Small building and maintenance firms have to carry machines, stone and crated parts across yards and rough paths where a fork truck is too wide and too heavy. They need a battery-driven, radio-controlled fork handling robot on wheels, with one operator walking beside it. It takes loads from trolleys and stands and sets them on benches or machine beds.

An equipment integrator buys it and fits it to each customer's site. He bolts his own stops and cradles to the forks, working with the empty forks turned a quarter turn, and sets the limits of travel. He has ordinary hand tools and wants parts that can be replaced singly. He takes it to site on a trailer. It works outdoors in rain and mud and is hosed down. The price should be in the middle of its market: sound, without luxury.

| Need | Target or limit |
|---|---|
| Yearly volume | 30 |
| Payload | 150 kg, centred 300 mm ahead of the fork heels, at every height |
| Level fork tops | from 600 mm or lower to 1,350 mm or higher |
| Fork spacing, centres | 450 to 650 mm |
| Sideways setting of the load | 140 mm in all, at any spacing |
| Ramps and cross slopes, laden | 8°, forks kept level across |
| Stability, laden on the ramp | restoring moment 1.4 times the tipping moment |
| Speed, empty | 1 m/s |
| Turning circle | 3 m |
| Gate width, forks level | 1,250 mm |
| Height, lowered | 1,500 mm |
| Ground clearance | 60 mm |
| Mass | 500 kg |
| Work on one charge | 4 h |
| Weather | IP65 for electrical units |
| Stop functions, also on loss of radio | ISO 13849-1, PL d |

The designer's answer:

### What 150 kg does to a small machine

The load weighs 1,470 N. With the layout below it hangs 550 mm ahead of the front axle with the arm raised, so it tips with 0.81 kN m. With the arm lowered it hangs 670 mm ahead and tips with 0.98 kN m. It can also sit about 170 mm off the centre line, which twists everything behind it with 250 N m. On the ramp, a 375 kg robot with its load needs 525 × 9.81 × sin 8° = 0.72 kN at the tyres.

### Wheels that turn in three metres

Tracks would grip well, but they scrub yards when they turn. A car-like rear axle with 40° of lock puts the turning centre 985 / tan 40° = 1.17 m aside, and the fork tips then sweep nearly 4 m. I choose a driven front axle and one steered twin wheel behind. At 75° of lock the turning centre lies 264 mm off the middle. The farthest fork tip is then about 1.25 m away, which gives a 2.5 m circle. The close rear pair also stands almost like a third leg on uneven ground.

The front axle is a bought transaxle, 46.4:1, rated 185 N m. The ramp needs 0.72 kN × 0.15 m = 108 N m, and its brake holds 200 N m. At 3,500 rpm it runs at 1.18 m/s. The rear wheels turn freely, so steering only scrubs their treads; I estimate 50 N m against the motor's 120. The kingpin runs in two taper bearings. A clutch slips at 230 N m when a wheel strikes a kerb, and the angle sensor sits on the wheels' side of it.

### Arm and mast share the lift

A fixed mast with 750 mm of travel is the nearest rival. At the brief's heights it would always stand about 1,475 mm tall, 25 mm under the limit. I put a shorter mast on a linkage arm instead. The carriage travels 680 mm and the arm adds 332 mm without the last 5° of its swing, so level fork tops run from 520 to 1,530 mm. Lowered, the robot is about 1,330 mm tall. The price is the longer overhang with the arm down, which a fixed mast would not have.

A 15 kN electro-hydraulic cylinder lifts the upper arm. Hangers carry the lower arm, and push links hold the mast's head. With the arm up, load, mast and carriage ask for about 1.4 kN m by estimate; the cylinder gives 15 kN × 0.124 m = 1.86 kN m. The tilt actuator gives 10 kN and needs about 5 kN in mid-travel. Its lever shrinks from 100 to 62 mm at one end, so that end must be load-tested.

The arm plates are 12 mm S355 on 25 mm pins in PTFE-lined bushes that need no grease. Two 10 mm uprights carry the arms, each clamped between 5 mm gussets by M10 screws. Their dome nuts are tightened only once both main shafts are through, so the shafts line the uprights up.

### Rolling the whole mast

The roll axis could sit between carriage and forks, but then a motor and its cable would travel with the carriage. Behind the mast, the drive keeps the lift itself plumb on a cross slope, and nothing electrical rides on the carriage. A cylinder would lose much of its lever over a quarter turn plus levelling, so I use a worm slewing drive with a range of −10° to 180°. It gives 900 N m against the 250 N m of an off-centre load. The load tips it with 1,470 N × 0.65 m = 0.96 kN m, and the mast adds to that; its rating is 2.7 kN m. A slip ring in its bore takes the leads across.

### Carriage and forks

A ball screw would run back if its brake failed. A Tr32x6 screw locks itself: its lead angle is under 4°. Load and carriage, about 190 kg, weigh 1.9 kN; the drive lifts 2.9 kN at 40 mm/s. The nut floats 1 mm, so it does not fight the guide rods. Eight waisted rollers grip two 40 mm rods. A central load puts 1,470 N × 0.446 m / 0.136 m / 2 = 2.4 kN on each loaded roller, and about 5.5 kN when it sits right over to one side. Each roller has two 6202 bearings.

The forks slide on two 30 mm cross shafts, 84 mm apart. Each fork pushes and pulls them with 736 N × 326 / 84 = 2.9 kN. At the widest overhang, about 350 mm past the bushes, plain cantilevers would see 1.0 kN m / 2,650 mm³ = 380 MPa. That settles quenched and tempered 42CrMo4, which yields at 750 MPa. End plates clamped by M16 screws join the shafts into a frame and lower this. Side shift is a hand-turned Tr24x5 spindle, because the load is set sideways once per job. Six 10 mm holes in each fork take the integrator's fixtures.

### Plate, tube and bar for thirty a year

At this volume no tooling pays. Structure is mostly laser-cut plate, some of it bent, welded or bolted together, with rectangular tube for the chassis beams. Most seats for pins and shafts are bored or reamed, after any welding. Most pins are turned from ground bar. The battery cases are printed in PETG, because sixty a year would not carry a mould.

Three 20 mm plates hang under the tail. They weigh 41 kg and sit about 0.95 m behind the front axle, so they restore 0.38 kN m, nearly half of the raised load's moment.

### Power, stops and cables

Two 24 V 40 Ah packs in side cases give 48 V and 1.9 kWh. The power units lie on an aluminium floor plate that takes their heat, and are reached through a 200 × 260 mm opening in the deck. The stop button, the receiver's stop contacts and the charging plug's pilots open both channels of a safety relay. The drives ramp down and the contactors drop 1.5 s later. Cables run clipped along the lower arms; the tilt actuator's loop is long enough for the arm right down.

### Building and servicing it

The chassis comes first with its floor and power units, which are wired later through the hatch, then the uprights, tail, axle and steering. The linkage is built on the bench and lowered between the uprights. Slewing drive and mast follow, the drive located by a dowel and a diamond pin, the mast by its hub's spigot. The carriage goes into the mast and the rods are pushed down through it. Forks, batteries and hatch come last. Each power unit lifts out through the hatch, and each pack comes out from the side.

### Check against the brief

- **Payload: missed at low heights.** The load chart gives 150 kg with the arm up, fork tops from 852 mm, but only 90 kg with it lowered. The counterweight must grow until 150 kg keeps the brief's 1.4 there too, and it must grow behind the tail, because the rear tyres turn 28 mm below the present plates. Its size has to be worked out; the mass limit leaves about 125 kg for it, but only 50 kg if the robot weighs a fifth more than estimated.
- **Fork heights: met,** 520 to 1,530 mm. The forks cannot reach a load on the floor.
- **Fork spacing: met,** 407 to 748 mm.
- **Side setting: missed at spacings under about 550 mm.** A fork meets the bushes, so travel is at most the spacing less 407 mm: 164 mm at 571, but 43 mm at 450. Between about 550 and 640 mm the pair must be set toward the handwheel's end of the shafts, or the spindle's nut meets the handwheel first. Each bush must sit (140 − 43) / 2 = 49 mm farther in, on a carriage plate with narrower notches and sunk screws beneath it, and the forks' clamping knobs must move from behind the forks, where they would strike the plate. The shafts then overhang more, so their stress and droop have to be worked out again.
- **Ramps: levelling range met; drive torque and grip to be tested.** The roll range covers 10° in its shorter direction. At the 500 kg limit and laden, the slope alone takes 133 of the drive's 185 N m. If rolling on rough ground takes more than the rest, the gearbox needs a higher ratio. The brake acts through the differential, so the grip test must include holding with one wheel on mud.
- **Stability: to be tested.** With the arm up, the mast right back and the carriage above its middle, I estimate 1.6 on 10° with 150 kg uphill or across, but facing downhill only with 120 kg. The full payload facing downhill, and any load on a ramp with the arm or carriage lowered, are unproven. Both cases must go into sizing the counterweight, and until a test proves them the controller's load chart keeps them out.
- **Speed: met,** 1.18 m/s empty. Laden it is held to 0.3 m/s, and 0.2 on slopes, so that a sudden stop does not tip it.
- **Turning circle: met,** 2.5 m.
- **Gate: met,** 1,120 mm at the widest setting.
- **Lowered height: met,** 1,330 mm.
- **Ground clearance: met on unloaded tyres,** 68 mm under the gearbox. Their squash under load must be measured against the 8 mm to spare. Drum brakes on the front wheels would leave 57 mm under their plates and 30 under their levers, so plain splined hubs carry these wheels and the motor's brake holds the robot. With no brake plates to cover them, the wheel bearings have a rubber seal on each side.
- **Mass: 375 kg estimated,** good to a fifth, with the present counterweight; to be weighed before the larger one is sized.
- **Four hours: to be tested.** The packs allow 480 W on average.
- **Weather: to be tested.** Motors, actuators and switches are bought to IP65 or better. The receiver and its transmitter, the contactors and the junction post still need a rating in their specifications.
- **PL d: to be assessed** for the whole chain; the receiver is rated for it.
- **Yearly volume: suits these processes.** The price is not costed.
- **Hand tools: open.** The cross shafts' M16 screws, drawn up to 100 kN each, need a torque wrench for about 300 N m. The rod caps and pin collars need hook and pin spanners, and pressed-in bushes and bearings need a press. The integrator must be asked which of these he has.
- **His limits of travel, and the trailer: not in the model yet.** A way to enter the limits and points for lashing have to be designed.

The forks also droop under load, by an estimated 1.9° at full spread. That is to be measured.

### A tail too light for low loads

The model that follows still has the 41 kg counterweight and the wide-set bushes. The counterweight holds up release, because a robot that tips drops its load beside the operator. The bushes, the limits of travel and the lashing points hold up delivery to this brief, but not trials.

design.py (build123d, millimetres) builds the pieces and their assembly, and ends with product, the parts list, where each made piece names the folder of its shop programs. Its other words: bodies: what moves as one, the first standing still; joins: how the copies of a body hold; joints: a tree, each at 0 in the pose drawn; loops: pins that close a linkage; couples: gears, screws, belts and cables; followers: pushed along until they touch; rolls: how it runs on the floor; cables: drawn only; order: each copy with the way it comes from, and how far; show: about six seconds of the product at work; along: threaded on before the wire is fixed; carries: the load of its use; yearly: how many are made in a year; spec: the ratings, loads, sizes and flows of such a product; drives: what moves each axis; tools: tool points with their payload; unit: two parts of one bought reducer or screw. Part 1 of 6:

FILE: design.py
"""All-terrain fork handling robot: transaxle in front, steered twin wheel behind, linkage arm, rolling mast, screw-lifted forks."""
import math
from contextlib import contextmanager

from build123d import *

# x runs across, y rearward from the front axle, z up. Side profiles are sketched as (y, z).

# ---------------------------------------------------------------- standard sizes
PITCH = {3: 0.5, 4: 0.7, 5: 0.8, 6: 1, 8: 1.25, 10: 1.5, 12: 1.75, 16: 2}
CLEAR = {3: 3.4, 4: 4.5, 5: 5.5, 6: 6.6, 8: 9, 10: 11, 12: 13.5, 16: 17.5}
CAP_HEAD = {3: (5.5, 2.5), 4: (7, 3), 5: (8.5, 4), 6: (10, 5), 8: (13, 6), 10: (16, 8), 12: (18, 10), 16: (24, 14)}  # ISO 4762: head, key
BUTTON_HEAD = {4: (7.6, 2.5), 5: (9.5, 3), 6: (10.5, 4), 8: (14, 5), 10: (17.5, 6)}  # ISO 7380: head, key
DOME_NUT = {6: (10, 4.8, 12), 10: (16, 8, 20)}  # DIN 1587: across flats, hexagon, height
SINK_D = 13.44  # countersink for ISO 10642 M6
BEARINGS = {6005: (25, 47, 12), 6202: (15, 35, 11), 6204: (20, 47, 14)}
THRUST_D, THRUST_H = 28, 9  # 51102
CIRCLIP_T, CIRCLIP_GROOVE_D, CIRCLIP_GROOVE_W = 1.75, 49.5, 1.85  # DIN 472 for a 47 bore
RIVET_HOLE, RIVET_HEAD_D, RIVET_HEAD_T, RIVET_THREAD = 9, 13, 1.5, (10, 16.5)  # blind rivet nut M6
KEY, STEER_KEY = (6, 6, 25, 3.5), (8, 7, 36, 4)  # DIN 6885 A: width, height, length, depth of its seat
DOWEL_D, DOWEL_L, DOWEL_LEAD = 8, 20, 0.8  # ISO 2338
DIAMOND_D, DIAMOND_L, DIAMOND_LAND, DIAMOND_W = 7.95, 9.5, 1, 5  # a diamond pin's head: over its lands, length, land, across its flanks; it takes up 0.25 each way
DIAMOND_SHANK_D, DIAMOND_SHANK_L, DOWEL_SEAT = 6, 10, 10  # its shank, and the depth of the blind holes that take the pins' heads
WELD_NUT_W, WELD_NUT_H = 14, 6.5  # DIN 928 M8
INSERT_D, INSERT_L = 5, 8  # heat-set, M4
SHOULDER_D, SHOULDER_L, SHOULDER_THREAD = 8, 12, (2.6, 11)  # ISO 7379, M6
LEAD_IN = 0.5
BEARING_FIT, CUP_FIT, DOWEL_FIT, SLIP_FIT = 0.02, 0.04, 0.02, 0.03  # N7 and P7 seats and a dowel's hole are so much under size; a reamed seat for a shaft, over
CUT_PLAY = 0.3  # of a laser-cut hole round a shaft

# ---------------------------------------------------------------- wheels and front axle
AXLE_Z = 150
TYRE_R, TYRE_IN, TYRE_OUT, TREAD_DEPTH, TREAD_BLOCKS = 150, -41, 57, 9, 16  # widths from the wheel's seat face
RIM_R, RIM_LIP_R, RIM_T, RIM_BORE = 90, 102, 4, 64
WHEEL_PCD = 100
FRONT_SEAT_X, REAR_SEAT_X = 356, 111
GEARCASE_X, GEARCASE_SPLIT, GEARCASE_WALL = 64, 14, 5
DIFF_R, COUNTER_R, MOTOR_R = 76, 63, 68
COUNTER_AT, MOTOR_AT = (78, 18), (116, 68)  # from the axle
FILLER_AT, LEVEL_AT, BREATHER_PAD = (128, 44), (160, 70), (111, 34, 20)  # oil filler and level screw; the pad's angle, length and width
FINAL_TEETH, FINAL_MODULE, FIRST_TEETH, FIRST_MODULE = (11, 69), 2, (10, 74), 1.5
NOSE_D, NOSE_L, NOSE_SEAL = 45, 10, (35, 7)  # the gearcase's spigots, which centre the tubes and hold the lip seals
MOTOR_FACE_X, MOTOR_FIN_L, MOTOR_COVER_L, MOTOR_FINS = -8, 76, 44, 18
TUBE_D, TUBE_BORE, TUBE_END_X = 55, 43, FRONT_SEAT_X - 13
FLANGE_D, FLANGE_T, FLANGE_PCD = 100, 8, 80
DRIVER_HOLE = 14  # in the fins, for the tube's screws on a straight key
HALF_SHAFT_D, HALF_SHAFT_IN, WHEEL_BEARING_X = 20, 12, TUBE_END_X - 20
SPLINES, SPLINE_ROOT_D, SPLINE_W = 6, 16, 4  # ISO 14
AXLE_PITCH, AXLE_NUT_FLATS, AXLE_NUT_H, PILOT_H = 1.5, 24, 16, 10  # M16 x 1.5
FIN_X, FIN_T, FIN_R, FIN_HOLE = (197, 254), 6, 38, (28, 56, 30)
FIN_OUTLINE = [(54, 10), (54, 105), (14, 105)]  # from the axle, with the ring round the tube
BRACKET_W, BRACKET_H, BRACKET_T, BRACKET_Z = 100, 144, 8, 230

# ---------------------------------------------------------------- chassis
BEAM_X, BEAM_Z, BEAM_W, BEAM_H, BEAM_WALL, BEAM_R = 230, 235, 100, 150, 4, 8
BEAM_Y = (72, 633)
BEAM_IN, BEAM_OUT, BEAM_LOW, BEAM_TOP = BEAM_X - BEAM_W / 2, BEAM_X + BEAM_W / 2, BEAM_Z - BEAM_H / 2, BEAM_Z + BEAM_H / 2
END_T, END_LAND = 10, 4
NUT_STRIP_W, NUT_STRIP_T, WELD_ROOM = 16, 8, 5  # tapped strips inside the beams
AXLE_BOLTS = [(-25, 45), (25, 45), (-13, -40), (13, -40)]  # from the beam's middle
DECK_T, DECK_W, DECK_Y = 5, 566, (76, 629)
DECK_TOP = BEAM_TOP + DECK_T
DECK_SCREW_X, DECK_SCREW_Y = 264, [88 + 120 * k for k in range(5)]
DECK_WINDOW = (88, 213, 400)  # width, from y, to y
HATCH_OPENING, HATCH_X, HATCH_Y, HATCH_T = (200, 348, 608), (0.5, 106), (334, 624), 4  # all the power units' screws, studs and plugs lie under it
HATCH_SCREWS = [(60, 341), (92, 341), (20, 615), (92, 615)]  # of its right half
CABLE_HOLE, ENTRY_PCD, AXIS_SEAL_Z = 40, 26, 280
AXIS_CABLES = dict(lift=8, roll=6, tilt=6, steering=6)  # round their seal in the rear bulkhead
ACCESS_D = 32  # through both beams behind the battery cases, for the cylinder's foot pin and its screws
BULKHEAD_Y, BULKHEAD_T, BULKHEAD_CABLE = (200, 620), 3, (110, 15)
CROSS_W, CROSS_H, CROSS_Z = 60, 40, 188
LUG_X, LUG_T, LUG_R = 16, 10, 24
FLOOR_T, FLOOR_W, FLOOR_Y, FLOOR_Z = 6, 430, (200, 629), BEAM_LOW - RIVET_HEAD_T  # water drains between it and the beams
FLOOR_SCREWS = [(s * 200, 225 + 125 * k) for s in (1, -1) for k in range(4)]

# ---------------------------------------------------------------- uprights and tail
UPRIGHT_X, UPRIGHT_T, GUSSET_T, GUSSET_BEND_R, GUSSET_FOOT = 155, 10, 5, 5, 47
UPRIGHT_OUT = UPRIGHT_X + UPRIGHT_T
FOOT_SCREW_OFF, FOOT_SCREW_Y = 31, [97 + 123 * k for k in range(5)]  # from the upright's face
ARM_PIVOT, LOWER_PIVOT = (620, 835), (667, 587)
RAIL_Z, UPRIGHT_TOE, UPRIGHT_TOP_R = 387, 273, 42
UPRIGHT_OUTLINE = [(UPRIGHT_TOE, DECK_TOP, 0), (612, DECK_TOP, 0), (660, 394, -30), (690, 540, 0), (715, 625, 20), (700, 760, 12), (*ARM_PIVOT, UPRIGHT_TOP_R), (UPRIGHT_TOE, RAIL_Z, 0)]
BRACE_OUTLINE = [(80, DECK_TOP, 0), (UPRIGHT_TOE - 1, DECK_TOP, 0), (UPRIGHT_TOE - 1, RAIL_Z, 0), (369, 534, 0), (222, 526, 25)]
BRACE_HOLE = (228, 456, 52)
RAIL_BOLTS = [(y + 117 * k, z) for k in range(5) for y, z in ((122, 347), (122 + 17 * (k == 0), 374))]
EAR_BOLTS = [(y + 35 * k, 412 + 53 * k) for y in (260, 320) for k in range(3)]
HEEL_BOLTS = [(y + 20 * k, 402 + 46 * k) for y in (565, 605) for k in range(4)]
BRACE_BOLTS = RAIL_BOLTS[:4] + EAR_BOLTS[:3]
UPRIGHT_BOLTS = RAIL_BOLTS[4:] + EAR_BOLTS[3:] + HEEL_BOLTS
GUSSET_Y = (86, 629)
GUSSET_TOP = [(612, 556, 6), (540, RAIL_Z, 6), (347, RAIL_Z, 6), (374, 465, 0), (408, 534, 6), (322, 538, 6), (236, 408, 6), (252, RAIL_Z, 4), (112, RAIL_Z, 6)]
GUSSET_TAIL = [(645, 400, 10), (742, 345, 20), (1052, 362, 8), (1052, 460, 8), (758, 551, 30)]
GUSSET_HEEL = [(643, 400, 0), (692, 556, 6)]
STIFFENER_T, STIFFENER_H, STIFFENER_BEND_R, STIFFENER_RELIEF = 3, 35, 3, 1.5
STIFFENER_WEB = [(402, 400), (470, 404), (632, 782), (592, 800), (426, 536)]
TAIL_T, TAIL_Z = 20, 388
TAIL_Y, TAIL_END_X, TAIL_BAY = (745, 1052, 1135), 118, (135, 902)  # front, corners and end; half the width and the end of the bay between its rails
TAIL_BOLT_Y = [766 + 44 * k for k in range(7)]
WEIGHT_T, WEIGHT_PLATES, WEIGHT_X, WEIGHT_Y, WEIGHT_HOLE = 20, 3, 140, (770, 1090), 132  # counterweight under the tail: front and corners
WEIGHT_SCREWS = [(s * x, y) for s in (1, -1) for x, y in ((105, 925), (90, 1095))]
TRAY_T, TRAY_W, TRAY_Y = 6, 308, (660, 916)
TRAY_SCREWS = [(s * 145, y) for s in (1, -1) for y in (788, 876)]
TAIL_TOP, TRAY_TOP = TAIL_Z + TAIL_T, TAIL_Z + TAIL_T + TRAY_T
AXIS_CLIP_AT, MAIN_CLIP_AT, MAIN_CLIP_D, MAIN_CLIP_OFF = (11, 795), (-130, 775), 16, 15.5  # the cables' middles on the tray
COLUMN_AT, COLUMN_W, COLUMN_T, COLUMN_H, COLUMN_FOOT, COLUMN_SHELF = (-110, 1055), 80, 4, 195, 75, 80  # carries isolator, charging socket and stop button
COLUMN_SCREWS = [(0, -28), (0, -60)]

# ---------------------------------------------------------------- steering
STEER_Y, STEER_RANGE = 985, 75
TAPER_BORE, TAPER_OD, TAPER_T, TAPER_B, TAPER_C = 35, 72, 18.25, 17, 15  # 30207
HOUSING_D, HOUSING_FLANGE_D, HOUSING_FLANGE_T, HOUSING_PCD, HOUSING_Z = 90, 128, 12, 108, (312, 408)
KINGPIN_BOSS_D, KINGPIN_BOSS_Z, KINGPIN_NECK_D, KINGPIN_TOP, KINGPIN_THREAD_END = 60, (120, 180), 45, 466, 422
KINGPIN_NOSE_D, KINGPIN_PITCH, STEER_KEY_Z, LOCK_NUT_D, LOCK_NUT_T = 25, 1.5, 445, 52, 8
DOG_D, DOG_L, DOG_DEEP, DOG_SCREW_L = 7, 5, 4, 20  # ISO 4028 M10, in a hole of the rear axle
SEAL_T = 8  # radial seal 45 x 72 under the lower bearing
STOOL_H, STOOL_BORE, STOOL_T = 62, 76, 8
STEER_MOTOR_D, STEER_MOTOR_L, STEER_PILOT, STEER_PCD, STEER_SHAFT_D, STEER_SHAFT_L = 80, 270, 48, 63, 40, 45
ANGLE_RING_D, ANGLE_RING_Z, ANGLE_SCREW_Z, ANGLE_GAP = 52, (24, 42), 36, 1  # the angle sensor's magnet ring; z from the stool's foot
ANGLE_HEAD_Z, ANGLE_HEAD_TURN, ANGLE_HOLE, ANGLE_PITCH = 32, 30, 16, 30  # its head looks through the stool's wall, between two of the stool's screws
ANGLE_FLANGE, ANGLE_BODY_H, STOOL_FLAT = (20, 40, 4), 18, (42, 1.5)
REAR_AXLE_D, HUB_X, HUB_D, HUB_FLANGE_D, HUB_FLANGE_T = 25, (78, 140), RIM_BORE - 0.4, 124, 10

# ---------------------------------------------------------------- battery cases
CASE_Y, CASE_Z, CASE_L, CASE_H, CASE_DEEP, CASE_WALL, CASE_RIB = 420, 190, 360, 204, 114, 5, 6
CASE_BANDS = [(20, 32), (50, 62), (86, CASE_DEEP)]
CASE_PAD = (80, 80, 24, 96, 5)  # from the middle, length, from and to depth, height
CASE_HANDLE, CASE_GRIP = (30, 86), (72, 44, 70)  # between the pads: from and to depth; its finger slot's length, from and to depth
CASE_STUD_Z, CASE_STUD_D = 100, 6
CASE_EAR_T, CASE_EAR_W, CASE_EAR_Y, EAR_SLEEVE_D = 11.5, 36, (-5, 75), 10
CASE_SCREWS = [(s * (CASE_L / 2 + 10), y) for s in (1, -1) for y in CASE_EAR_Y]
CASE_CABLE, CASE_CABLE_D, CASE_LEDGE, CASE_DRAIN_D, PLUG_ROOM = (150, 45), 25, 8, 4, 40
CASE_LEAD, GLAND_D, GLAND_PITCH, GLAND_L, GLAND_H = (150, 71), 12, 1.5, 10, 18  # along the case and out from its back
CASE_LANES, PACK_CABLE_D, SEAL_SQUEEZE = (-4.5, 4.5), 7, 1.2  # the packs' two leads in the hole through the beam
STATUS_LANE = 7  # the left pack's status lead lies so far above them
GASKET_T, GASKET_SQUEEZED = 2, 1.6
LID_T, LID_RIB_L, LID_RIB_W, LID_RIB_H, LID_RIB_PITCH = 6, 230, 22, 5, 52
LID_SCREWS = [(x, y) for x in (-160, -80, 0, 80, 160) for y in (-96, 96)] + [(x, y) for x in (-174, 174) for y in (-80, -27, 27, 80)]
PAD, PAD_X, PAD_SQUEEZED = (20, 80, 6), 120, 4  # foam on one end, the top and the outer face of the pack takes up the case's shrinkage
CASE_ROOM = (CASE_L - 2 * (CASE_RIB + CASE_WALL), CASE_H - 2 * (CASE_RIB + CASE_WALL))
PACK = (CASE_ROOM[0] - PLUG_ROOM - PAD_SQUEEZED, CASE_ROOM[1] - PAD_SQUEEZED, CASE_DEEP - CASE_WALL - CASE_LEDGE - PAD_SQUEEZED)
PACK_AT = ((PAD_SQUEEZED - PLUG_ROOM) / 2, -PAD_SQUEEZED / 2, CASE_WALL + CASE_LEDGE)
PACK_PLUG, PACK_PLUG_AT, PLUG_NOSE, PLUG_GRIP = (26, 46, 30), (PACK[0] / 2 + 21, -46, 50), 14, 0.06  # the plug sits on a ledge at the pack's end, facing the lid
PACK_STRAP, PACK_RECESS = (150, 25, 1.5), (110, 80, 25)

# ---------------------------------------------------------------- linkage: pin places, and the three layers of plates
LIFT_FOOT, LIFT_PIN, HANGER_PIN, TILT_PIVOT = (318, 245), (520, 935), (475, 730), (291, 908)
ARM_TIP, KNEE_PIN, HEAD_PIN, ARM_TIE = (418, 1072), (524, 1105), (377, 1228), (576, 868)
TILT_FOOT = (760, 850)
PUSH_TIE = tuple((a + b) / 2 for a, b in zip(KNEE_PIN, HEAD_PIN))
LINK_T, LINK_GAP, INNER_X = 12, 2, 42
MIDDLE_X, OUTER_X = INNER_X + LINK_T + LINK_GAP, INNER_X + 2 * (LINK_T + LINK_GAP)
PIN_D, PIN_END_D, PIN_END_L, PIN_PLAY, PIN_THREAD = 25, 20, 11.5, 0.04, 20
BUSH_D, BUSH_L, BUSH_FLANGE_D = 28, 11.5, 35
SHAFT_D, SHAFT_END_D, SHAFT_SLEEVE_D, HUB_BUSH_D, HUB_BUSH_L, HUB_BUSH_FLANGE_D, LONG_BUSH_L = 30, 25, 36, 34, 16, 42, 20
ARM_HUB_D, ARM_HUB_L, ARM_HUB_SPIGOT, ARM_HUB_PCD = 66, 44, 40, 53
ARM_HUB_FIT = 0.06  # comes off the spigot, which its pressed bush swells
SLEEVE_D, EYE_W, EYE_R, END_PLAY = 32, 30, 22, 0.5
COLLAR_D, COLLAR_L, COLLAR_NECK_D, COLLAR_NECK_L, COLLAR_FLOOR = 54, 30, 34, 10, 10
CAP_D, CAP_T, TIE_COLLAR_D, WASHER_D, WASHER_T = 40, 8, 36, 27, 5
SHAFT_L, SHAFT_SEAT = 2 * (UPRIGHT_OUT + COLLAR_L + 3), SHAFT_D
UPPER_ARM = [(*ARM_TIP, 50), (402, 1022, 24), (*ARM_PIVOT, 40), (*TILT_FOOT, 24), (640, 990, -100)]
LOWER_ARM = [(210, 935, 10), (470, 712, 20), (*LOWER_PIVOT, 42), (288, 960, 14)]
HANGER = [(*LIFT_PIN, 28), (470, 815, -30), (*HANGER_PIN, 29), (512, 795, 32)]
IDLER = [(*ARM_TIP, 36), (*KNEE_PIN, 29)]
PUSH_LINK_R, PUSH_LINK_W = 27, 42
DOUBLER_T, DOUBLER_L, DOUBLER_W, DOUBLER_AT, DOUBLER_PITCH = 6, 160, 58, (137, 11), (45, 38)  # along and across the lower arm, from its tip pin
CLIP_D, CLIP_OFF, CLIP_T = 12, 13.5, 1.6
ARM_CLIPS, HEAD_CLIP = [(582, 660), (318, 842)], (250, -110)  # the screws of the cable clips on the lower arm, and on the head from the mast's middle
LIFT_RANGE, TILT_RANGE = (-75, 5), (-25, 50)

# lift cylinder and tilt actuator, along their own axes from the foot pin
CYLINDER_R, CYLINDER_L, CYLINDER_GLAND, ROD_D, LIFT_STROKE = 27, 490, 60, 22, 200
PUMP_AHEAD, PUMP_W, PUMP_MOTOR_R, TANK_S, BLOCK_S, PUMP_MOTOR_S = 64, 56, 34, (45, 165), (165, 203), (203, 365)
PIPE_D, PIPE_PORT, PIPE_BANJO = 6, (38, -16, 213), (-25, -25, CYLINDER_L - 35)  # the line to the rod side
PIPE_WAY = [(38, -24, 300), (31, -30, 346), (8, -34, 375), (-17, -30, 394)]
FOOT_PIPE = [(20, -84, TANK_S[0]), (20, -84, 26), (8, -EYE_W / 2 + 2, 26)]
TILT_BODY, TILT_BODY_S, TILT_MOTOR_R, TILT_MOTOR_OFF, TILT_STROKE = 60, (26, 275), 24, 54, 150

# ---------------------------------------------------------------- head and mast: (y, z) from the middle of the mast's front face
MAST_AT, MAST_LEAN = (33, 1190), 13
MAST = Pos(0, *MAST_AT) * Rot(-MAST_LEAN, 0, 0)
BOX_X, BOX_W, BOX_SIDE_T, STRIP_T, STRIP_BEND_R = 132, 70, 4, 3, 4
BOX_IN, BOX_OUT = BOX_X - BOX_W / 2, BOX_X + BOX_W / 2
BOX_NOSE, BOX_DEPTH, MAST_HALF = -153, 48, 510
BOX_FRONT = [(0, 200), (80, 295), (80, 355), (-23, MAST_HALF - BOX_DEPTH), (BOX_NOSE, MAST_HALF - BOX_DEPTH)]
BOX_BACK = [(BOX_DEPTH, 182), (128, 277), (128, 375), (3, MAST_HALF), (BOX_NOSE, MAST_HALF)]
BOX_HOLES, BOX_HOLE_D = [(24, 0), (24, 130), (68, 244), (103, 328), (42, 428), (-80, 486)], 14
HUMP_Z, HUMP_HOLE_D = 325, 20
CENTRE_T, CENTRE_H, CENTRE_NOTCH, ROLL_PCD, ROLL_INNER_PCD, ROLL_BORE = 10, 360, (96, 56), 150, 50, 32
TOP_T, TOP_W, TOP_Y, TOP_CLIP = 15, 204, (-158, -10), 35
BOX_CAP_T, BOX_CAP_LIP = 3, 4  # on top of each box, beside the top plate
BOTTOM_T, BOTTOM_W, BOTTOM_Y = 8, 340, (-157, -20)
BLOCK_PAD = (54, 18, 6)  # tapped, inside the box
BLOCK_X, BLOCK_H, BLOCK_DEEP, BLOCK_Z, BLOCK_SCREW_OFF, BLOCK_STUD_X = (105, 226), 64, 40, 120, 18, 210
ROLL_HUB_D, ROLL_HUB_L, ROLL_PILOT = 176, 48, 60
SLEW_RING_T, SLEW_D, SLEW_T, SLEW_PCD, SLEW_RATIO = 12, 216, 52, 194, 73
WORM_OFF, WORM_R, WORM_HALF, ROLL_MOTOR_R, ROLL_MOTOR_L = 104, 18, 80, 31.5, 160
HUB_DOWEL_PCD, HEAD_DOWEL_PCD = 110, 160
SLIP_D, SLIP_L, SLIP_FLANGE, SLIP_PCD, SLIP_NOSE_D = 54, 60, (80, 4), 70, 27.4  # slip ring in the slewing drive's bore
HEAD_Y = BOX_DEPTH + ROLL_HUB_L + SLEW_RING_T + SLEW_T
HEAD_W, HEAD_H, HEAD_SCREW_Z = 220, 200, (-84, -50, 0, 50, 84)
HEAD_WINDOW_AT, HEAD_WINDOW_D = (232, 0), 56  # in the cheeks, for the roll motor's cable
ROLL_RANGE = (-10, 180)
GUIDE_D, GUIDE_Y, ROD_CAP_D, ROD_CAP_T = 40, -80, 58, 20
ROD_CAP_NOTCHES, ROD_CAP_NOTCH, ROD_CAP_PCD = 6, (8, 6), 44  # how many, their width and depth, and where they end
SCREW_D, SCREW_LEAD, SCREW_Z, SCREW_JOURNAL = 32, 6, (-455, 381), 20  # Tr32x6
FOOT_W, FOOT_T, FOOT_D, FOOT_H, FOOT_PCD, FOOT_NUT = 68, 22, 57, 52, 70, (32, 11)  # FK20
GEARBOX_W, GEARBOX_Y, GEARBOX_H, GEARBOX_HOLES = 100, (-121, -28), 100, (70, 66)
LIFT_MOTOR_R, LIFT_MOTOR_L, LIFT_MOTOR_AT = 39, 165, (20, 452)
SWITCH_BODY, SWITCH_BASE, SWITCH_HOLES = (28, 66, 24), (54, 36, 6), [(-21, 11), (21, -11)]
LEVER_PIVOT, LEVER_ROLLER = (0, 39), (-36, 65)
TOP_SWITCH_AT, LOW_SWITCH_AT = (-10, 436), (-124, -482)
SWITCH_PLATE, SWITCH_PLATE_AT, SWITCH_PLATE_SCREWS = (74, 70, 4), (-3, 452), [(26, 425), (26, 479)]
GEARBOX_SIDE_HOLES = [(-102, 425), (-57, 425)]

# ---------------------------------------------------------------- carriage and forks: z from the carriage's middle
CARRIAGE_Z, CARRIAGE_TRAVEL = 57, (-344, 336)  # at its ends the switches are pressed 16 and 12, and trip at 10; the frame is 17 and 7 further
CARRIAGE = MAST * Pos(0, 0, CARRIAGE_Z)
PLATE_Y, PLATE_T, PLATE_W, PLATE_H, PLATE_WAIST = -158, 12, 372, 164, (172, 104)  # y of its back
ROLLER_R, ROLLER_WAIST, ROLLER_W, ROLLER_BORE, ROLLER_Z = 33, 22, 54, 30, 68
ROLLER_PIN_D, ROLLER_COLLAR, ROLLER_PLAY, ROLLER_SET, JACK_L = 12, 0.9, 0.1, 1, 25  # the rear pins lie in slots, and jack screws set them by so much each way
ROLLER_OFF, ROLLER_GROOVE_R, ROLLER_SEAT = GUIDE_D / 2 + ROLLER_WAIST, GUIDE_D / 2 + 0.5, ROLLER_PIN_D + SLIP_FIT
ROLLER_CENTRE_R = ROLLER_WAIST + ROLLER_GROOVE_R - 0.02  # of the waist's arc
CHEEK_T, CHEEK_FOOT, CHEEK_SCREW_Z = 12, 56, (-28, 0, 28)
CHEEK_OFF = ROLLER_W / 2 + ROLLER_COLLAR + ROLLER_PLAY
NUT_BLOCK, NUT_BLOCK_SCREWS = (90, 120, 80), [(x, z) for x in (-30, 0, 30) for z in (-27, 27)]
NUT_D, NUT_L, NUT_FLANGE_D, NUT_FLANGE_T, NUT_PCD, NUT_FLOAT = 50, 60, 78, SHOULDER_L - 0.2, 64, 1  # the nut floats on shoulder screws
SC_W, SC_L, SC_T, SC_WING, SC_H, SC_HOLES, SC_X = 78, 72, 59.5, 49, 30, 58, 150  # SC30UU
WIPER_D, WIPER_T = 45, 4
BAR_D, BAR_Z, BAR_SHIFT, BAR_THREAD = 30, 42, -30, 16
BAR_Y = PLATE_Y - PLATE_T - SC_H
BAR_PLATE_X, BAR_PLATE_T, BAR_COVER_T, BAR_PLATE_R, BAR_PLATE_Y = 395, 15, 6, 33, -195  # x of the inner face, from the shafts' middle
BAR_SEAT, BAR_SEAT_D, BAR_SPOT_D = 2.5, BAR_D + 0.1, 13  # milled into that face, for the shafts' ends and the screws' heads
BAR_L, BAR_COVER_X = 2 * (BAR_PLATE_X + BAR_SEAT), BAR_PLATE_X + BAR_PLATE_T
BAR_PLATE_SCREWS = [(y, z) for y in (-198, -176) for z in (-19, 0, 19)]
SPINDLE_D, SPINDLE_LEAD, SPINDLE_Y, SPINDLE_END_X, SPINDLE_JOURNAL, WHEEL_BORE = 24, 5, -135, 454, 15, 18  # Tr24x5
SHIFT_BLOCK_X, SHIFT_BLOCK_H, SHIFT_BLOCK_DEEP, SHIFT_SCREW_Z, SHIFT_BUSH_D = (190, 218), 48, 45, 15, 17
SHIFT_BUSH_L, THRUST_SEAT = 10, (THRUST_D + 1, THRUST_H - 1)
SHIFT_NUT_D, SHIFT_NUT_L, SHIFT_FLANGE_D, SHIFT_FLATS, SHIFT_FLANGE_T, SHIFT_PCD = 36, 22, 64, 52, 8, 48
SHIFT_WINDOW, SHIFT_WEB = (44, 66, 14), 11  # in the nut plate: the nut floats in it, 4 up and down and 1 fore and aft
SHIFT_SLEEVE_D, SHIFT_SLEEVE_L, SHIFT_RING_T = 8, BAR_COVER_T + 1, 5
HANDWHEEL_R, HANDWHEEL_HUB_L, HANDWHEEL_RIM = 85, 34, (18, 56)
FORK_X, FORK_T, FORK_GAP, FORK_SPINE_T, FORK_BORE = (338, -233), 5, 25, 5, BAR_D + 0.5
FORK_TOP, FORK_LOW, FORK_TIP, FORK_HEEL_R = 71, 24, -791, 26
FORK_HOLES, FORK_HOLE_D, FORK_SLEEVE_D = [(-707 + 82 * k, 47) for k in range(6)], 10, 44
PAYLOAD_KG, LOAD_CENTRE = 150, 300

# ---------------------------------------------------------------- electrics: places, sizes, screw pitch, terminals
# On the floor plate, under the hatch, all sealed
TRACTION = dict(at=[(-88, 460)], size=(100, 190, 55), pitch=(0, 204), fins=9, posts=dict(motor=(0, -80), bus=(30, -80), next=(30, -55), feed=(30, -20), minus=(0, 25), plus=(30, 55)))
DRIVERS = dict(at=[(31, 386 + 30 * k) for k in range(5)], size=(112, 26, 76), pitch=(124, 0), fins=7, posts=dict(supply=(46, 0), motor=(23, 0), onward=(0, 0), bus=(-23, 0), next=(-46, 0)))
CONTACTOR = dict(at=[(82, 563), (24, 563)], size=(54, 62, 62), pitch=(0, 76), posts=dict(line=(8, 18), load=(8, -18), coil=(-14, 0)))
LINK_POST = dict(at=[(-21, 545)], size=(24, 24, 50), pitch=(0, 38), posts=dict(stud=(0, 0)))
INCLINOMETER = dict(at=[(-58, 594)], size=(56, 46, 24), pitch=(70, 0), posts=dict(bus=(0, -8)))
POST_D, POST_H, SOCKET_D, SOCKET_L, EAR_T, EAR_WASHER_T = 12, 6, 15, 12, 4, 0.8
TIE_AT, TIE_CABLE_D = 64, 7  # along the lift cylinder
# On the tray
CONVERTER = dict(at=[(-38, 850)], size=(58, 70, 32), pitch=(0, 84), fins=5, posts=dict(plus=(-14, -23), output=(14, -23), minus=(-14, 23)))
FUSE = dict(at=[(-92, 850)], size=(36, 76, 36), pitch=(0, 90), posts=dict(line=(0, 24), load=(-9, -24), spur=(9, -24)))
RECEIVER, AERIAL_AT = dict(at=[(-55, 720)], size=(116, 90, 48), pitch=(0, 104)), (-12, 27)
CONTROL_AT, CONTROL_SIZE, CONTROL_WALL, CONTROL_LID_T, CONTROL_BOSS_Z = (85, 795), (130, 240, 72), 3, 8, 10
CONTROL_SCREW_PITCH, CONTROL_LID_PITCH, CONTROL_ENTRY_Z, CONTROL_GLAND_Z = (92, 170), (116, 150), 46, 58
STOP_GLAND_Y, REAR_GLAND_X, GLAND_CABLES = 93, (5, 30), (6, 4, 4)  # for the stop button, the charging socket's pilot and the angle sensor
CONTROL_CABLES = dict(right=4, low=4, top=4, supply=5, radio=4, receiver=5, left=4, first=4, second=4, bus=4)  # round its entry; right and left are the packs', first and second the contactors'
# In the control box, from its middle
RELAY = dict(at=[(0, 55)], size=(99, 100, 23), pitch=(110, 0), posts=dict(radio=(-40, -38), board=(-15, -38), first=(10, -38), second=(35, -38), stop=(-10, 38), pilot=(5, 20)))
BOARD_AT, BOARD_W, BOARD_L, BOARD_T, STANDOFF_H = (0, -62), 90, 100, 1.6, 10
BOARD_HOLES = [(x, y) for x in (-40, 40) for y in (-45, 45)]
PLUGS = {"supply": (-32, -6), "receiver": (-32, 11), "top": (-32, 28), "bus": (32, -6), "low": (32, 11), "right": (32, 28), "left": (-22, 41), "relay": (0, 41), "steering": (22, 41)}
# On the column: up its back, on its front, and on its shelf
ISOLATOR = dict(at=[(0, 65)], size=(66, 66, 40), pitch=(0, 80), studs=[(16, 0), (-16, 0)])
CHARGE = dict(at=[(0, 150)], size=(50, 50, 30), pitch=(0, 64), studs=[(-13, 9), (13, 9), (0, -12)])  # plus, minus, pilot
CHARGE_FUSE = dict(at=[(0, 108)], size=(44, 22, 20), pitch=(58, 0), posts=dict(line=(-13, 0), load=(13, 0)))
STOP, STOP_BASE_H, STOP_WALL = dict(at=[(0, 44)], size=(68, 68, 53), pitch=(40, 54)), 27, 2.5


# ================================================================ drawing aids
X, Y, Z = Vector(1, 0, 0), Vector(0, 1, 0), Vector(0, 0, 1)
ON_BASE = (Align.CENTER, Align.CENTER, Align.MIN)
BELOW = (Align.CENTER, Align.CENTER, Align.MAX)


def aim(point, way, x_dir=None):
    """A place at point whose z axis points along way."""
    return Location(Plane(point, x_dir=x_dir, z_dir=way))


def side(x, at=(0, 0)):
    """The place of a side profile whose underside lies at x."""
    return Pos(x, *at) * Plane.YZ.location


def ring(pcd, count, start=0):
    return [(pcd / 2 * math.cos(a := math.radians(start + 360 * k / count)), pcd / 2 * math.sin(a)) for k in range(count)]


def corners(w, h):
    return [(x * w / 2, y * h / 2) for x in (-1, 1) for y in (-1, 1)]


def about(origin, points):
    """Points, with or without a radius, measured from origin."""
    return [(p[0] - origin[0], p[1] - origin[1], *p[2:]) for p in points]


def heading(a, b):
    return math.degrees(math.atan2(b[1] - a[1], b[0] - a[0]))


def in_mast(point):
    return tuple((MAST.inverse() * Pos(0, *point)).position)[1:]


def closed(turns):
    """A face from (start, middle, end) of each arc, joined by straight lines."""
    edges = []
    for (a, m, b), (following, _, _) in zip(turns, turns[1:] + turns[:1]):
        if (b - a).length > 1e-6:
            edges.append(Edge.make_three_point_arc(a, m, b))
        if (following - b).length > 1e-6:
            edges.append(Edge.make_line(b, following))
    return Face(Wire(edges))


def rounded(points):
    """A polygon whose corners (x, y, radius) are filleted."""
    spots, turns = [Vector(*p[:2]) for p in points], []
    for k, p in enumerate(spots):
        u, v = (spots[k - 1] - p).normalized(), (spots[(k + 1) % len(spots)] - p).normalized()
        r, half = points[k][2] if len(points[k]) > 2 else 0, math.radians(u.get_angle(v)) / 2
        turns.append((p + u * r / math.tan(half), p + (u + v).normalized() * (r / math.sin(half) - r), p + v * r / math.tan(half)) if r else (p, p, p))
    return closed(turns)


def belt(circles):
    """The outline that runs anticlockwise round circles (x, y, radius); a negative radius is hollow."""
    normals = [math.radians(heading(a, b)) - math.acos((a[2] - b[2]) / math.dist(a[:2], b[:2])) for a, b in zip(circles, circles[1:] + circles[:1])]
    turns = []
    for k, (x, y, r) in enumerate(circles):
        sweep = (normals[k] - normals[k - 1]) % math.tau - (math.tau if r < 0 else 0)
        turns.append(tuple(Vector(x + r * math.cos(a := normals[k - 1] + sweep * f), y + r * math.sin(a)) for f in (0, 0.5, 1)))
    return closed(turns)


def turned(*profile):
    """The half section (radius, z, chamfer) of a turned piece, ready to revolve."""
    spots, points = [Vector(*p[:2]) for p in profile], []
    for k, p in enumerate(spots):
        c = profile[k][2] if len(profile[k]) > 2 else 0
        points += [p + (spots[k - 1] - p).normalized() * c, p + (spots[(k + 1) % len(spots)] - p).normalized() * c] if c else [p]
    return Plane.XZ * Face(Wire.make_polygon(points))


def sleeve(d, bore, length, edge=LEAD_IN):
    return turned((bore / 2, 0, edge), (d / 2, 0, edge), (d / 2, length, edge), (bore / 2, length, edge))


def rod(d, z0, z1, at=(0, 0), mode=Mode.ADD):
    with Locations((*at, z0)):
        Cylinder(d / 2, z1 - z0, align=ON_BASE, mode=mode)


def holes(points, d):
    """Round holes in the open sketch."""
    with Locations(*points):
        Circle(d / 2, mode=Mode.SUBTRACT)


def drill(places, d, depth):
    """Holes that go down from each place."""
    with Locations(*places):
        Cylinder(d / 2, depth, align=BELOW, mode=Mode.SUBTRACT)


def blind(places, d, depth):
    """Drilled holes that end in the drill's point."""
    with Locations(*places):
        add(Solid.revolve(turned((0, 0), (d / 2, 0), (d / 2, -depth), (0, -depth - 0.3 * d)), 360, Axis.Z), mode=Mode.SUBTRACT)


def tap(places, d, depth):
    """Blind threads, their core drilled three pitches deeper."""
    blind(places, round(d - PITCH[d] + 0.01, 1), depth + 3 * PITCH[d])
    drill(places, d, depth)


def on_top(points, z):
    return [Pos(x, y, z) for x, y in points]


def bore(points, d, t):
    """Bored seats through a plate, with a lead-in on both faces."""
    with Locations(*points):
        add(Solid.revolve(turned((0, 0), (d / 2 + LEAD_IN, 0), (d / 2, LEAD_IN), (d / 2, t - LEAD_IN), (d / 2 + LEAD_IN, t), (0, t)), 360, Axis.Z), mode=Mode.SUBTRACT)


def flange(a, b, t, r, reach, up):
    """The section of a square flange on the edge a to b of a web t thick, and the edge to extrude it along. reach is measured from the web's far face."""
    a, edge = Vector(*a), Vector(*b) - Vector(*a)
    out = edge.normalized().cross(Z)
    z = (lambda h: h) if up else (lambda h: t - h)
    section = rounded([(0, z(0)), (r + t, z(0), r + t), (r + t, z(reach)), (r, z(reach)), (r, z(t), r), (0, z(t))])
    return Plane(a, x_dir=out, z_dir=out.cross(Z)) * section, edge


# ================================================================ chassis
def side_beam(hand):
    """Rectangular tube 150 x 100 x 4 along y; hand is 1 on the right."""
    with BuildPart() as beam:
        with BuildSketch(Plane.XZ.offset(-BEAM_Y[0])):
            RectangleRounded(BEAM_W, BEAM_H, BEAM_R)
            RectangleRounded(BEAM_W - 2 * BEAM_WALL, BEAM_H - 2 * BEAM_WALL, BEAM_R - BEAM_WALL, mode=Mode.SUBTRACT)
        extrude(amount=BEAM_Y[0] - BEAM_Y[1])
        rows = [(DECK_SCREW_X, y) for y in DECK_SCREW_Y] + [(UPRIGHT_OUT + FOOT_SCREW_OFF, y) for y in FOOT_SCREW_Y]
        drill([Pos(hand * (x - BEAM_X), y, BEAM_H / 2) for x, y in rows], CLEAR[8], BEAM_WALL)
        drill([aim((x - hand * BEAM_X, y, -BEAM_H / 2), -Z) for x, y in FLOOR_SCREWS if x * hand > 0], RIVET_HOLE, BEAM_WALL)
        drill([aim((hand * BEAM_W / 2, CASE_Y + u, CASE_Z + v - BEAM_Z), X * hand) for u, v in CASE_SCREWS], RIVET_HOLE, BEAM_WALL)
        drill([aim((hand * BEAM_W / 2, CASE_Y + hand * CASE_CABLE[0], CASE_Z + CASE_CABLE[1] - BEAM_Z), X * hand)], CASE_CABLE_D, BEAM_W)
        drill([aim((hand * BEAM_W / 2, LIFT_FOOT[0], LIFT_FOOT[1] - BEAM_Z), X * hand)], ACCESS_D, BEAM_W)
        drill([aim((0, CASE_Y, -BEAM_H / 2), -Z)], CLEAR[8], BEAM_WALL)  # drain
    return beam.part


def make_side_beam_right():
    return side_beam(1)


def make_side_beam_left():
    return side_beam(-1)


def nut_strip(screws):
    """Welded in at the beam's open ends, so that the screws have a diameter of thread."""
    with BuildPart() as strip:
        with Locations((0, sum(BEAM_Y) / 2)):
            Box(NUT_STRIP_W, BEAM_Y[1] - BEAM_Y[0] - 2 * WELD_ROOM, NUT_STRIP_T, align=BELOW)
        drill(on_top([(0, y) for y in screws], 0), 8, NUT_STRIP_T)
    return strip.part


def make_deck_strip():
    return nut_strip(DECK_SCREW_Y)


def make_gusset_strip():
    return nut_strip(FOOT_SCREW_Y)


def make_beam_end():
    with BuildPart() as plate:
        with BuildSketch():
            RectangleRounded(BEAM_W + 2 * END_LAND, BEAM_H + 2 * END_LAND, BEAM_R + END_LAND)
            holes(AXLE_BOLTS, 10)
        extrude(amount=END_T)
    return plate.part


def make_cross_tube():
    with BuildPart() as tube:
        with BuildSketch(Plane.YZ):
            RectangleRounded(CROSS_W, CROSS_H, BEAM_R)
            RectangleRounded(CROSS_W - 2 * BEAM_WALL, CROSS_H - 2 * BEAM_WALL, BEAM_R - BEAM_WALL, mode=Mode.SUBTRACT)
        extrude(amount=BEAM_IN, both=True)
    return tube.part


def make_cylinder_lug():
    foot, half = CROSS_Z + CROSS_H / 2 - LIFT_FOOT[1], CROSS_W / 2 - BEAM_R
    with BuildPart() as lug:
        with BuildSketch():
            add(belt([(-half, foot, 0), (half, foot, 0), (0, 0, LUG_R)]))
            Circle((PIN_D + CUT_PLAY) / 2, mode=Mode.SUBTRACT)
        extrude(amount=LUG_T)
    return lug.part


def unit_screws(unit, places=None):
    return [(x + s * unit["pitch"][0] / 2, y + s * unit["pitch"][1] / 2) for x, y in places or unit["at"] for s in (1, -1)]


def make_bulkhead():
    with BuildPart() as wall:
        with BuildSketch():
            Rectangle(2 * BEAM_IN, BEAM_H - 2)
            holes([(s * BULKHEAD_CABLE[0], BULKHEAD_CABLE[1]) for s in (1, -1)] + [(0, AXIS_SEAL_Z - BEAM_Z)], CABLE_HOLE)
        extrude(amount=BULKHEAD_T)
    return wall.part


def make_deck():
    (window, front, _), (opening, step_y, back) = DECK_WINDOW, HATCH_OPENING
    with BuildPart() as deck:
        with BuildSketch():
            with Locations((0, sum(DECK_Y) / 2)):
                RectangleRounded(DECK_W, DECK_Y[1] - DECK_Y[0], 3)
            add(both_sides([(window / 2, front, 4), (window / 2, step_y, 4), (opening / 2, step_y, 8), (opening / 2, back, 8)]), mode=Mode.SUBTRACT)
            for s in (1, -1):
                holes([(s * x, y) for x, y in HATCH_SCREWS], 5)
                holes([(s * DECK_SCREW_X, y) for y in DECK_SCREW_Y], CLEAR[8])
                holes([(s * x, y) for x in (UPRIGHT_X - FOOT_SCREW_OFF, UPRIGHT_OUT + FOOT_SCREW_OFF) for y in FOOT_SCREW_Y], CLEAR[8])
        extrude(amount=DECK_T)
    return deck.part


def make_deck_hatch():
    """One half; the other is the same piece turned over. Each is drawn out forward, beside the lift cylinder."""
    (inner, outer), (front, back), (window, _, notch) = HATCH_X, HATCH_Y, DECK_WINDOW
    with BuildPart() as hatch:
        with BuildSketch():
            add(rounded([(inner, notch, 2), (window / 2, notch, 4), (window / 2, front, 4), (outer, front, 4), (outer, back, 4), (inner, back, 2)]))
            holes(HATCH_SCREWS, CLEAR[5])
        extrude(amount=HATCH_T)
    return hatch.part


FLOOR_UNITS = {"Traction controller": TRACTION, "Motor driver": DRIVERS, "Contactor": CONTACTOR, "Link post": LINK_POST, "Inclinometer": INCLINOMETER}
FLOOR_UNIT_SCREWS = [p for unit in FLOOR_UNITS.values() for p in unit_screws(unit)]


def make_floor_plate():
    with BuildPart() as floor:
        with BuildSketch():
            with Locations((0, sum(FLOOR_Y) / 2)):
                RectangleRounded(FLOOR_W, FLOOR_Y[1] - FLOOR_Y[0], 8)
            holes(FLOOR_SCREWS, CLEAR[6])
            holes(FLOOR_UNIT_SCREWS, 4)
        extrude(amount=FLOOR_T)
    return floor.part


def gusset(rear, up):
    """An angle that clamps an upright: the web as (y, z), its foot bent to one side."""
    heel = DECK_TOP + GUSSET_T + GUSSET_BEND_R
    a, b = (GUSSET_Y[0], heel), (GUSSET_Y[1], heel)
    with BuildPart() as angle:
        with BuildSketch():
            add(rounded([a, b, *rear, *GUSSET_TOP]))
            holes(BRACE_BOLTS + UPRIGHT_BOLTS, CLEAR[10])
            if rear is GUSSET_TAIL:
                holes([(y, TAIL_Z + TAIL_T / 2) for y in TAIL_BOLT_Y], CLEAR[8])
        extrude(amount=GUSSET_T)
        section, edge = flange(a, b, GUSSET_T, GUSSET_BEND_R, GUSSET_FOOT, up)
        extrude(section, amount=edge.length, dir=edge.normalized())
        drill([aim((y, DECK_TOP + GUSSET_T, FOOT_SCREW_OFF if up else GUSSET_T - FOOT_SCREW_OFF), Y) for y in FOOT_SCREW_Y], CLEAR[8], GUSSET_T)
    return angle.part


def make_outer_gusset_right():
    return gusset(GUSSET_TAIL, True)


def make_outer_gusset_left():
    return gusset(GUSSET_TAIL, False)


def make_inner_gusset_right():
    return gusset(GUSSET_HEEL, False)


def make_inner_gusset_left():
    return gusset(GUSSET_HEEL, True)


def make_upright():
    with BuildPart() as upright:
        with BuildSketch():
            add(belt(UPRIGHT_OUTLINE))
            holes(UPRIGHT_BOLTS, CLEAR[10])
        extrude(amount=UPRIGHT_T)
        bore([ARM_PIVOT, LOWER_PIVOT], SHAFT_SEAT, UPRIGHT_T)
    return upright.part


def make_brace():
    with BuildPart() as brace:
        with BuildSketch():
            add(rounded(BRACE_OUTLINE))
            holes(BRACE_BOLTS, CLEAR[10])
            holes([BRACE_HOLE[:2]], BRACE_HOLE[2])
        extrude(amount=UPRIGHT_T)
    return brace.part

def stiffener(up):
    """A tapered channel that is welded on the outside of an upright."""
    with BuildPart() as channel:
        with BuildSketch():
            add(rounded(STIFFENER_WEB))
        extrude(amount=STIFFENER_T)
        for k in (1, 3, 4):
            a, b = Vector(STIFFENER_WEB[k]), Vector(STIFFENER_WEB[(k + 1) % len(STIFFENER_WEB)])
            relief = (b - a).normalized() * STIFFENER_RELIEF
            section, edge = flange(a + relief, b - relief, STIFFENER_T, STIFFENER_BEND_R, STIFFENER_H, up)
            extrude(section, amount=edge.length, dir=edge.normalized())
    return channel.part


def make_stiffener_right():
    return stiffener(False)


def make_stiffener_left():
    return stiffener(True)


def both_sides(half):
    """An outline that is even about x = 0, from its right half."""
    return rounded(half + [(-x, *rest) for x, *rest in half[::-1]])


def make_tail_floor():
    (front, corner, end), (bay_x, bay_y) = TAIL_Y, TAIL_BAY
    with BuildPart() as floor:
        with BuildSketch():
            add(both_sides([(bay_x, bay_y, 20), (bay_x, front, 3), (UPRIGHT_OUT, front, 3), (UPRIGHT_OUT, corner, 10), (TAIL_END_X, end, 10)]))
            holes([(0, STEER_Y)], HOUSING_D + CUT_PLAY)
            holes([(x, STEER_Y + y) for x, y in ring(HOUSING_PCD, 6)], CLEAR[8])
            holes(WEIGHT_SCREWS, 10)
            holes([(COLUMN_AT[0] + x, COLUMN_AT[1] + y) for x, y in COLUMN_SCREWS], 8)
            holes(TRAY_SCREWS, 6)
        extrude(amount=TAIL_T)
        tap([aim((s * UPRIGHT_OUT, y, TAIL_T / 2), X * s) for s in (1, -1) for y in TAIL_BOLT_Y], 8, 18)
    return floor.part


def make_counterweight():
    """One of the plates that hang under the tail floor, round the kingpin's housing."""
    front, corner = WEIGHT_Y
    with BuildPart() as plate:
        with BuildSketch():
            add(both_sides([(WEIGHT_X, front, 10), (WEIGHT_X, corner, 10), (TAIL_END_X - 4, TAIL_Y[2], 10)]))
            holes([(0, STEER_Y)], WEIGHT_HOLE)
            holes(WEIGHT_SCREWS, CLEAR[10])
        extrude(amount=WEIGHT_T)
    return plate.part


CONTROL_SCREWS = corners(*CONTROL_SCREW_PITCH)
TRAY_UNIT_SCREWS = [p for unit in (RECEIVER, FUSE, CONVERTER) for p in unit_screws(unit)] + [(CONTROL_AT[0] + x, CONTROL_AT[1] + y) for x, y in CONTROL_SCREWS]
AXIS_CLIP_SCREW, MAIN_CLIP_SCREW = (AXIS_CLIP_AT[0] - CLIP_OFF, AXIS_CLIP_AT[1]), (MAIN_CLIP_AT[0] + MAIN_CLIP_OFF, MAIN_CLIP_AT[1])


def make_tail_tray():
    with BuildPart() as tray:
        with BuildSketch():
            with Locations((0, sum(TRAY_Y) / 2)):
                RectangleRounded(TRAY_W, TRAY_Y[1] - TRAY_Y[0], 5)
            holes(TRAY_UNIT_SCREWS, 4)
            holes([AXIS_CLIP_SCREW, MAIN_CLIP_SCREW], 5)
        extrude(amount=TRAY_T)
        with Locations(*on_top(TRAY_SCREWS, TRAY_T)):
            CounterSinkHole(CLEAR[6] / 2, SINK_D / 2, counter_sink_angle=90)
    return tray.part


COLUMN_BACK, COLUMN_FRONT = aim((0, 0, 0), Y, -X), aim((0, -COLUMN_T, 0), -Y, X)
COLUMN_BACK_SCREWS = unit_screws(ISOLATOR) + unit_screws(CHARGE)


def make_switch_column():
    """A Z of strip; its origin is on the floor, under the face that looks back."""
    near, far = bent_line([(-COLUMN_FOOT, 0), (0, 0), (0, COLUMN_H), (COLUMN_SHELF, COLUMN_H)], COLUMN_T)
    studs = [(x + u, z + v) for unit in (ISOLATOR, CHARGE) for x, z in unit["at"] for u, v in unit["studs"]]
    with BuildPart() as column:
        with BuildSketch(Plane.YZ):
            add(rounded(near + far[::-1]))
        extrude(amount=COLUMN_W / 2, both=True)
        drill(on_top(COLUMN_SCREWS, COLUMN_T), CLEAR[8], COLUMN_T)
        drill([COLUMN_BACK * p for p in on_top(studs, 0)], SOCKET_D + 2, COLUMN_T)
        drill([COLUMN_BACK * p for p in on_top(COLUMN_BACK_SCREWS, 0)] + on_top(unit_screws(STOP), COLUMN_H + COLUMN_T), 4, COLUMN_T)
        drill([COLUMN_FRONT * p for p in on_top(unit_screws(CHARGE_FUSE), 0)], 4, COLUMN_T)
    return column.part


# ================================================================ front axle
def make_axle_tube():
    """It is centred on the gearcase's spigot; the wheel bearing lies between a shoulder and a circlip."""
    length, seat, shoulder = TUBE_END_X - GEARCASE_X, BEARINGS[6204][1] - BEARING_FIT, WHEEL_BEARING_X - GEARCASE_X
    with BuildPart() as tube:
        revolve(turned((TUBE_BORE / 2, NOSE_L + 1), (NOSE_D / 2, NOSE_L + 1), (NOSE_D / 2, 0, LEAD_IN), (TUBE_D / 2, 0, LEAD_IN), (TUBE_D / 2, length, LEAD_IN),
                       (seat / 2, length, LEAD_IN), (seat / 2, shoulder), (TUBE_BORE / 2, shoulder)), Axis.Z)
        rod(CIRCLIP_GROOVE_D, groove := shoulder + BEARINGS[6204][2], groove + CIRCLIP_GROOVE_W, mode=Mode.SUBTRACT)
    return tube.part


FLANGE_HOLES = ring(FLANGE_PCD, 4, 45)


def make_tube_flange():
    with BuildPart() as plate:
        with BuildSketch():
            Circle(FLANGE_D / 2)
            holes([(0, 0)], TUBE_D + CUT_PLAY)
            holes(FLANGE_HOLES, CLEAR[8])
        extrude(amount=FLANGE_T)
    return plate.part


def make_axle_fin():
    with BuildPart() as fin:
        with BuildSketch():
            add(belt([(0, 0, FIN_R), *[(*p, 0) for p in FIN_OUTLINE]]))
            holes([(0, 0)], TUBE_D + CUT_PLAY)
            holes([FIN_HOLE[:2]], FIN_HOLE[2])
            holes(FLANGE_HOLES, DRIVER_HOLE)
        extrude(amount=FIN_T)
    return fin.part


def make_axle_bracket():
    with BuildPart() as plate:
        with BuildSketch():
            with Locations((0, BRACKET_Z - BEAM_Z)):
                RectangleRounded(BRACKET_W, BRACKET_H, 8)
            holes(AXLE_BOLTS, CLEAR[10])
        extrude(amount=BRACKET_T)
    return plate.part


# ================================================================ steering
def make_kingpin_housing():
    low, high = (z - TAIL_Z for z in HOUSING_Z)
    r, seat, ledge = HOUSING_D / 2, (TAPER_OD - CUP_FIT) / 2, TAPER_OD / 2 - 4
    with BuildPart() as housing:
        revolve(turned((seat, low - SEAL_T, 1), (r, low - SEAL_T, 1), (r, -HOUSING_FLANGE_T), (HOUSING_FLANGE_D / 2, -HOUSING_FLANGE_T, 1), (HOUSING_FLANGE_D / 2, 0, 1), (r, 0), (r, high - 1, 1),
                       (seat, high - 1, 1), (seat, high - TAPER_T), (ledge, high - TAPER_T), (ledge, low + TAPER_T), (seat, low + TAPER_T)), Axis.Z)
        drill(on_top(ring(HOUSING_PCD, 6), 0), 8, HOUSING_FLANGE_T)
    return housing.part


KINGPIN_KEY = aim((KINGPIN_NOSE_D / 2 - STEER_KEY[3], 0, STEER_KEY_Z - AXLE_Z), X, Y)


def make_kingpin():
    """Threaded M35 x 1.5 for a KM7 lock nut; its keyed nose slides in the gear motor's hollow shaft. z from the wheel axle."""
    low, boss, shoulder, end, top = (z - AXLE_Z for z in (*KINGPIN_BOSS_Z, HOUSING_Z[0], KINGPIN_THREAD_END, KINGPIN_TOP))
    with BuildPart() as pin:
        revolve(turned((0, low), (KINGPIN_BOSS_D / 2, low, 2), (KINGPIN_BOSS_D / 2, boss), (KINGPIN_NECK_D / 2, boss + 14), (KINGPIN_NECK_D / 2, shoulder, LEAD_IN), (TAPER_BORE / 2, shoulder),
                       (TAPER_BORE / 2, end, 1), (KINGPIN_NOSE_D / 2, end), (KINGPIN_NOSE_D / 2, top, LEAD_IN), (0, top)), Axis.Z)
        key_slot(KINGPIN_KEY, STEER_KEY, Mode.SUBTRACT)
        drill([aim((KINGPIN_BOSS_D / 2, 0, 0), X)], REAR_AXLE_D, KINGPIN_BOSS_D)
        drill([aim((0, KINGPIN_BOSS_D / 2, 0), Y)], 10, KINGPIN_BOSS_D / 2)
    return pin.part


ANGLE_SEAT = Rot(0, 0, ANGLE_HEAD_TURN) * aim((HOUSING_D / 2 - STOOL_FLAT[1], 0, ANGLE_HEAD_Z), X, Y)
ANGLE_SCREWS = ring(ANGLE_PITCH, 2, 90)


def make_motor_stool():
    with BuildPart() as stool:
        revolve(turned((STOOL_BORE / 2, 0, LEAD_IN), (HOUSING_FLANGE_D / 2, 0, LEAD_IN), (HOUSING_FLANGE_D / 2, STOOL_T, LEAD_IN), (HOUSING_D / 2, STOOL_T), (HOUSING_D / 2, STOOL_H, 1),
                       (STEER_PILOT / 2, STOOL_H, LEAD_IN), (STEER_PILOT / 2, STOOL_H - STOOL_T), (STOOL_BORE / 2, STOOL_H - STOOL_T)), Axis.Z)
        drill(on_top(ring(HOUSING_PCD, 6), STOOL_T), CLEAR[8], STOOL_T)
        drill(on_top(ring(STEER_PCD, 6), STOOL_H), CLEAR[6], STOOL_T)
        with Locations(ANGLE_SEAT):
            Box(HOUSING_D, *STOOL_FLAT, align=ON_BASE, mode=Mode.SUBTRACT)
        drill([ANGLE_SEAT], ANGLE_HOLE, HOUSING_D / 4)
        drill([ANGLE_SEAT * p for p in on_top(ANGLE_SCREWS, 0)], 4, HOUSING_D / 4)
    return stool.part


def shouldered(d, half, end_d, end_l, thread, depth):
    """A pin with a tapped spigot at each end."""
    r, end = d / 2, half + end_l
    with BuildPart() as pin:
        revolve(turned((0, -end), (end_d / 2, -end, LEAD_IN), (end_d / 2, -half), (r, -half, LEAD_IN), (r, half, LEAD_IN), (end_d / 2, half), (end_d / 2, end, LEAD_IN), (0, end)), Axis.Z)
        tap([aim(Z * end * s, Z * s) for s in (1, -1)], thread, depth)
    return pin.part


def make_rear_axle():
    """The dog of the kingpin's set screw stands in the hole at its middle."""
    with BuildPart() as axle:
        add(shouldered(REAR_AXLE_D, HUB_X[0], BEARINGS[6204][0], HUB_X[1] - HUB_X[0] - END_PLAY, 10, PIN_THREAD + 4))
        blind([aim((REAR_AXLE_D / 2, 0, 0), X)], DOG_D, DOG_DEEP)
    return axle.part


def make_rear_hub():
    (low, high), (_, d, width) = (x - REAR_SEAT_X for x in HUB_X), BEARINGS[6204]
    r, seat, ledge = HUB_D / 2, (d - BEARING_FIT) / 2, d / 2 - 3
    with BuildPart() as hub:
        revolve(turned((seat, low, LEAD_IN), (r, low, 1), (r, -HUB_FLANGE_T), (HUB_FLANGE_D / 2, -HUB_FLANGE_T, 1), (HUB_FLANGE_D / 2, 0, 1), (r, 0), (r, high, 1),
                       (seat, high, LEAD_IN), (seat, high - width), (ledge, high - width), (ledge, low + width), (seat, low + width)), Axis.Z)
        drill(on_top(ring(WHEEL_PCD, 4, 45), 0), 10, HUB_FLANGE_T)
    return hub.part


def bush(d, bore_d, length):
    with BuildPart() as part:
        revolve(sleeve(d, bore_d, length), Axis.Z)
    return part.part


def make_hub_spacer():
    """Its collar keeps it on the axis until the axle is in."""
    (d, seat, width), r = BEARINGS[6204], WASHER_D / 2
    length, inner, collar = HUB_X[1] - HUB_X[0] - 2 * width, d / 2 + 0.25, seat / 2 - 3.5
    with BuildPart() as spacer:
        revolve(turned((inner, 0, LEAD_IN), (r, 0, LEAD_IN), (r, length / 2 - 5), (collar, length / 2 - 5, LEAD_IN), (collar, length / 2 + 5, LEAD_IN), (r, length / 2 + 5), (r, length, LEAD_IN), (inner, length, LEAD_IN)), Axis.Z)
    return spacer.part


def make_end_washer():
    return bush(WASHER_D, CLEAR[10], WASHER_T)
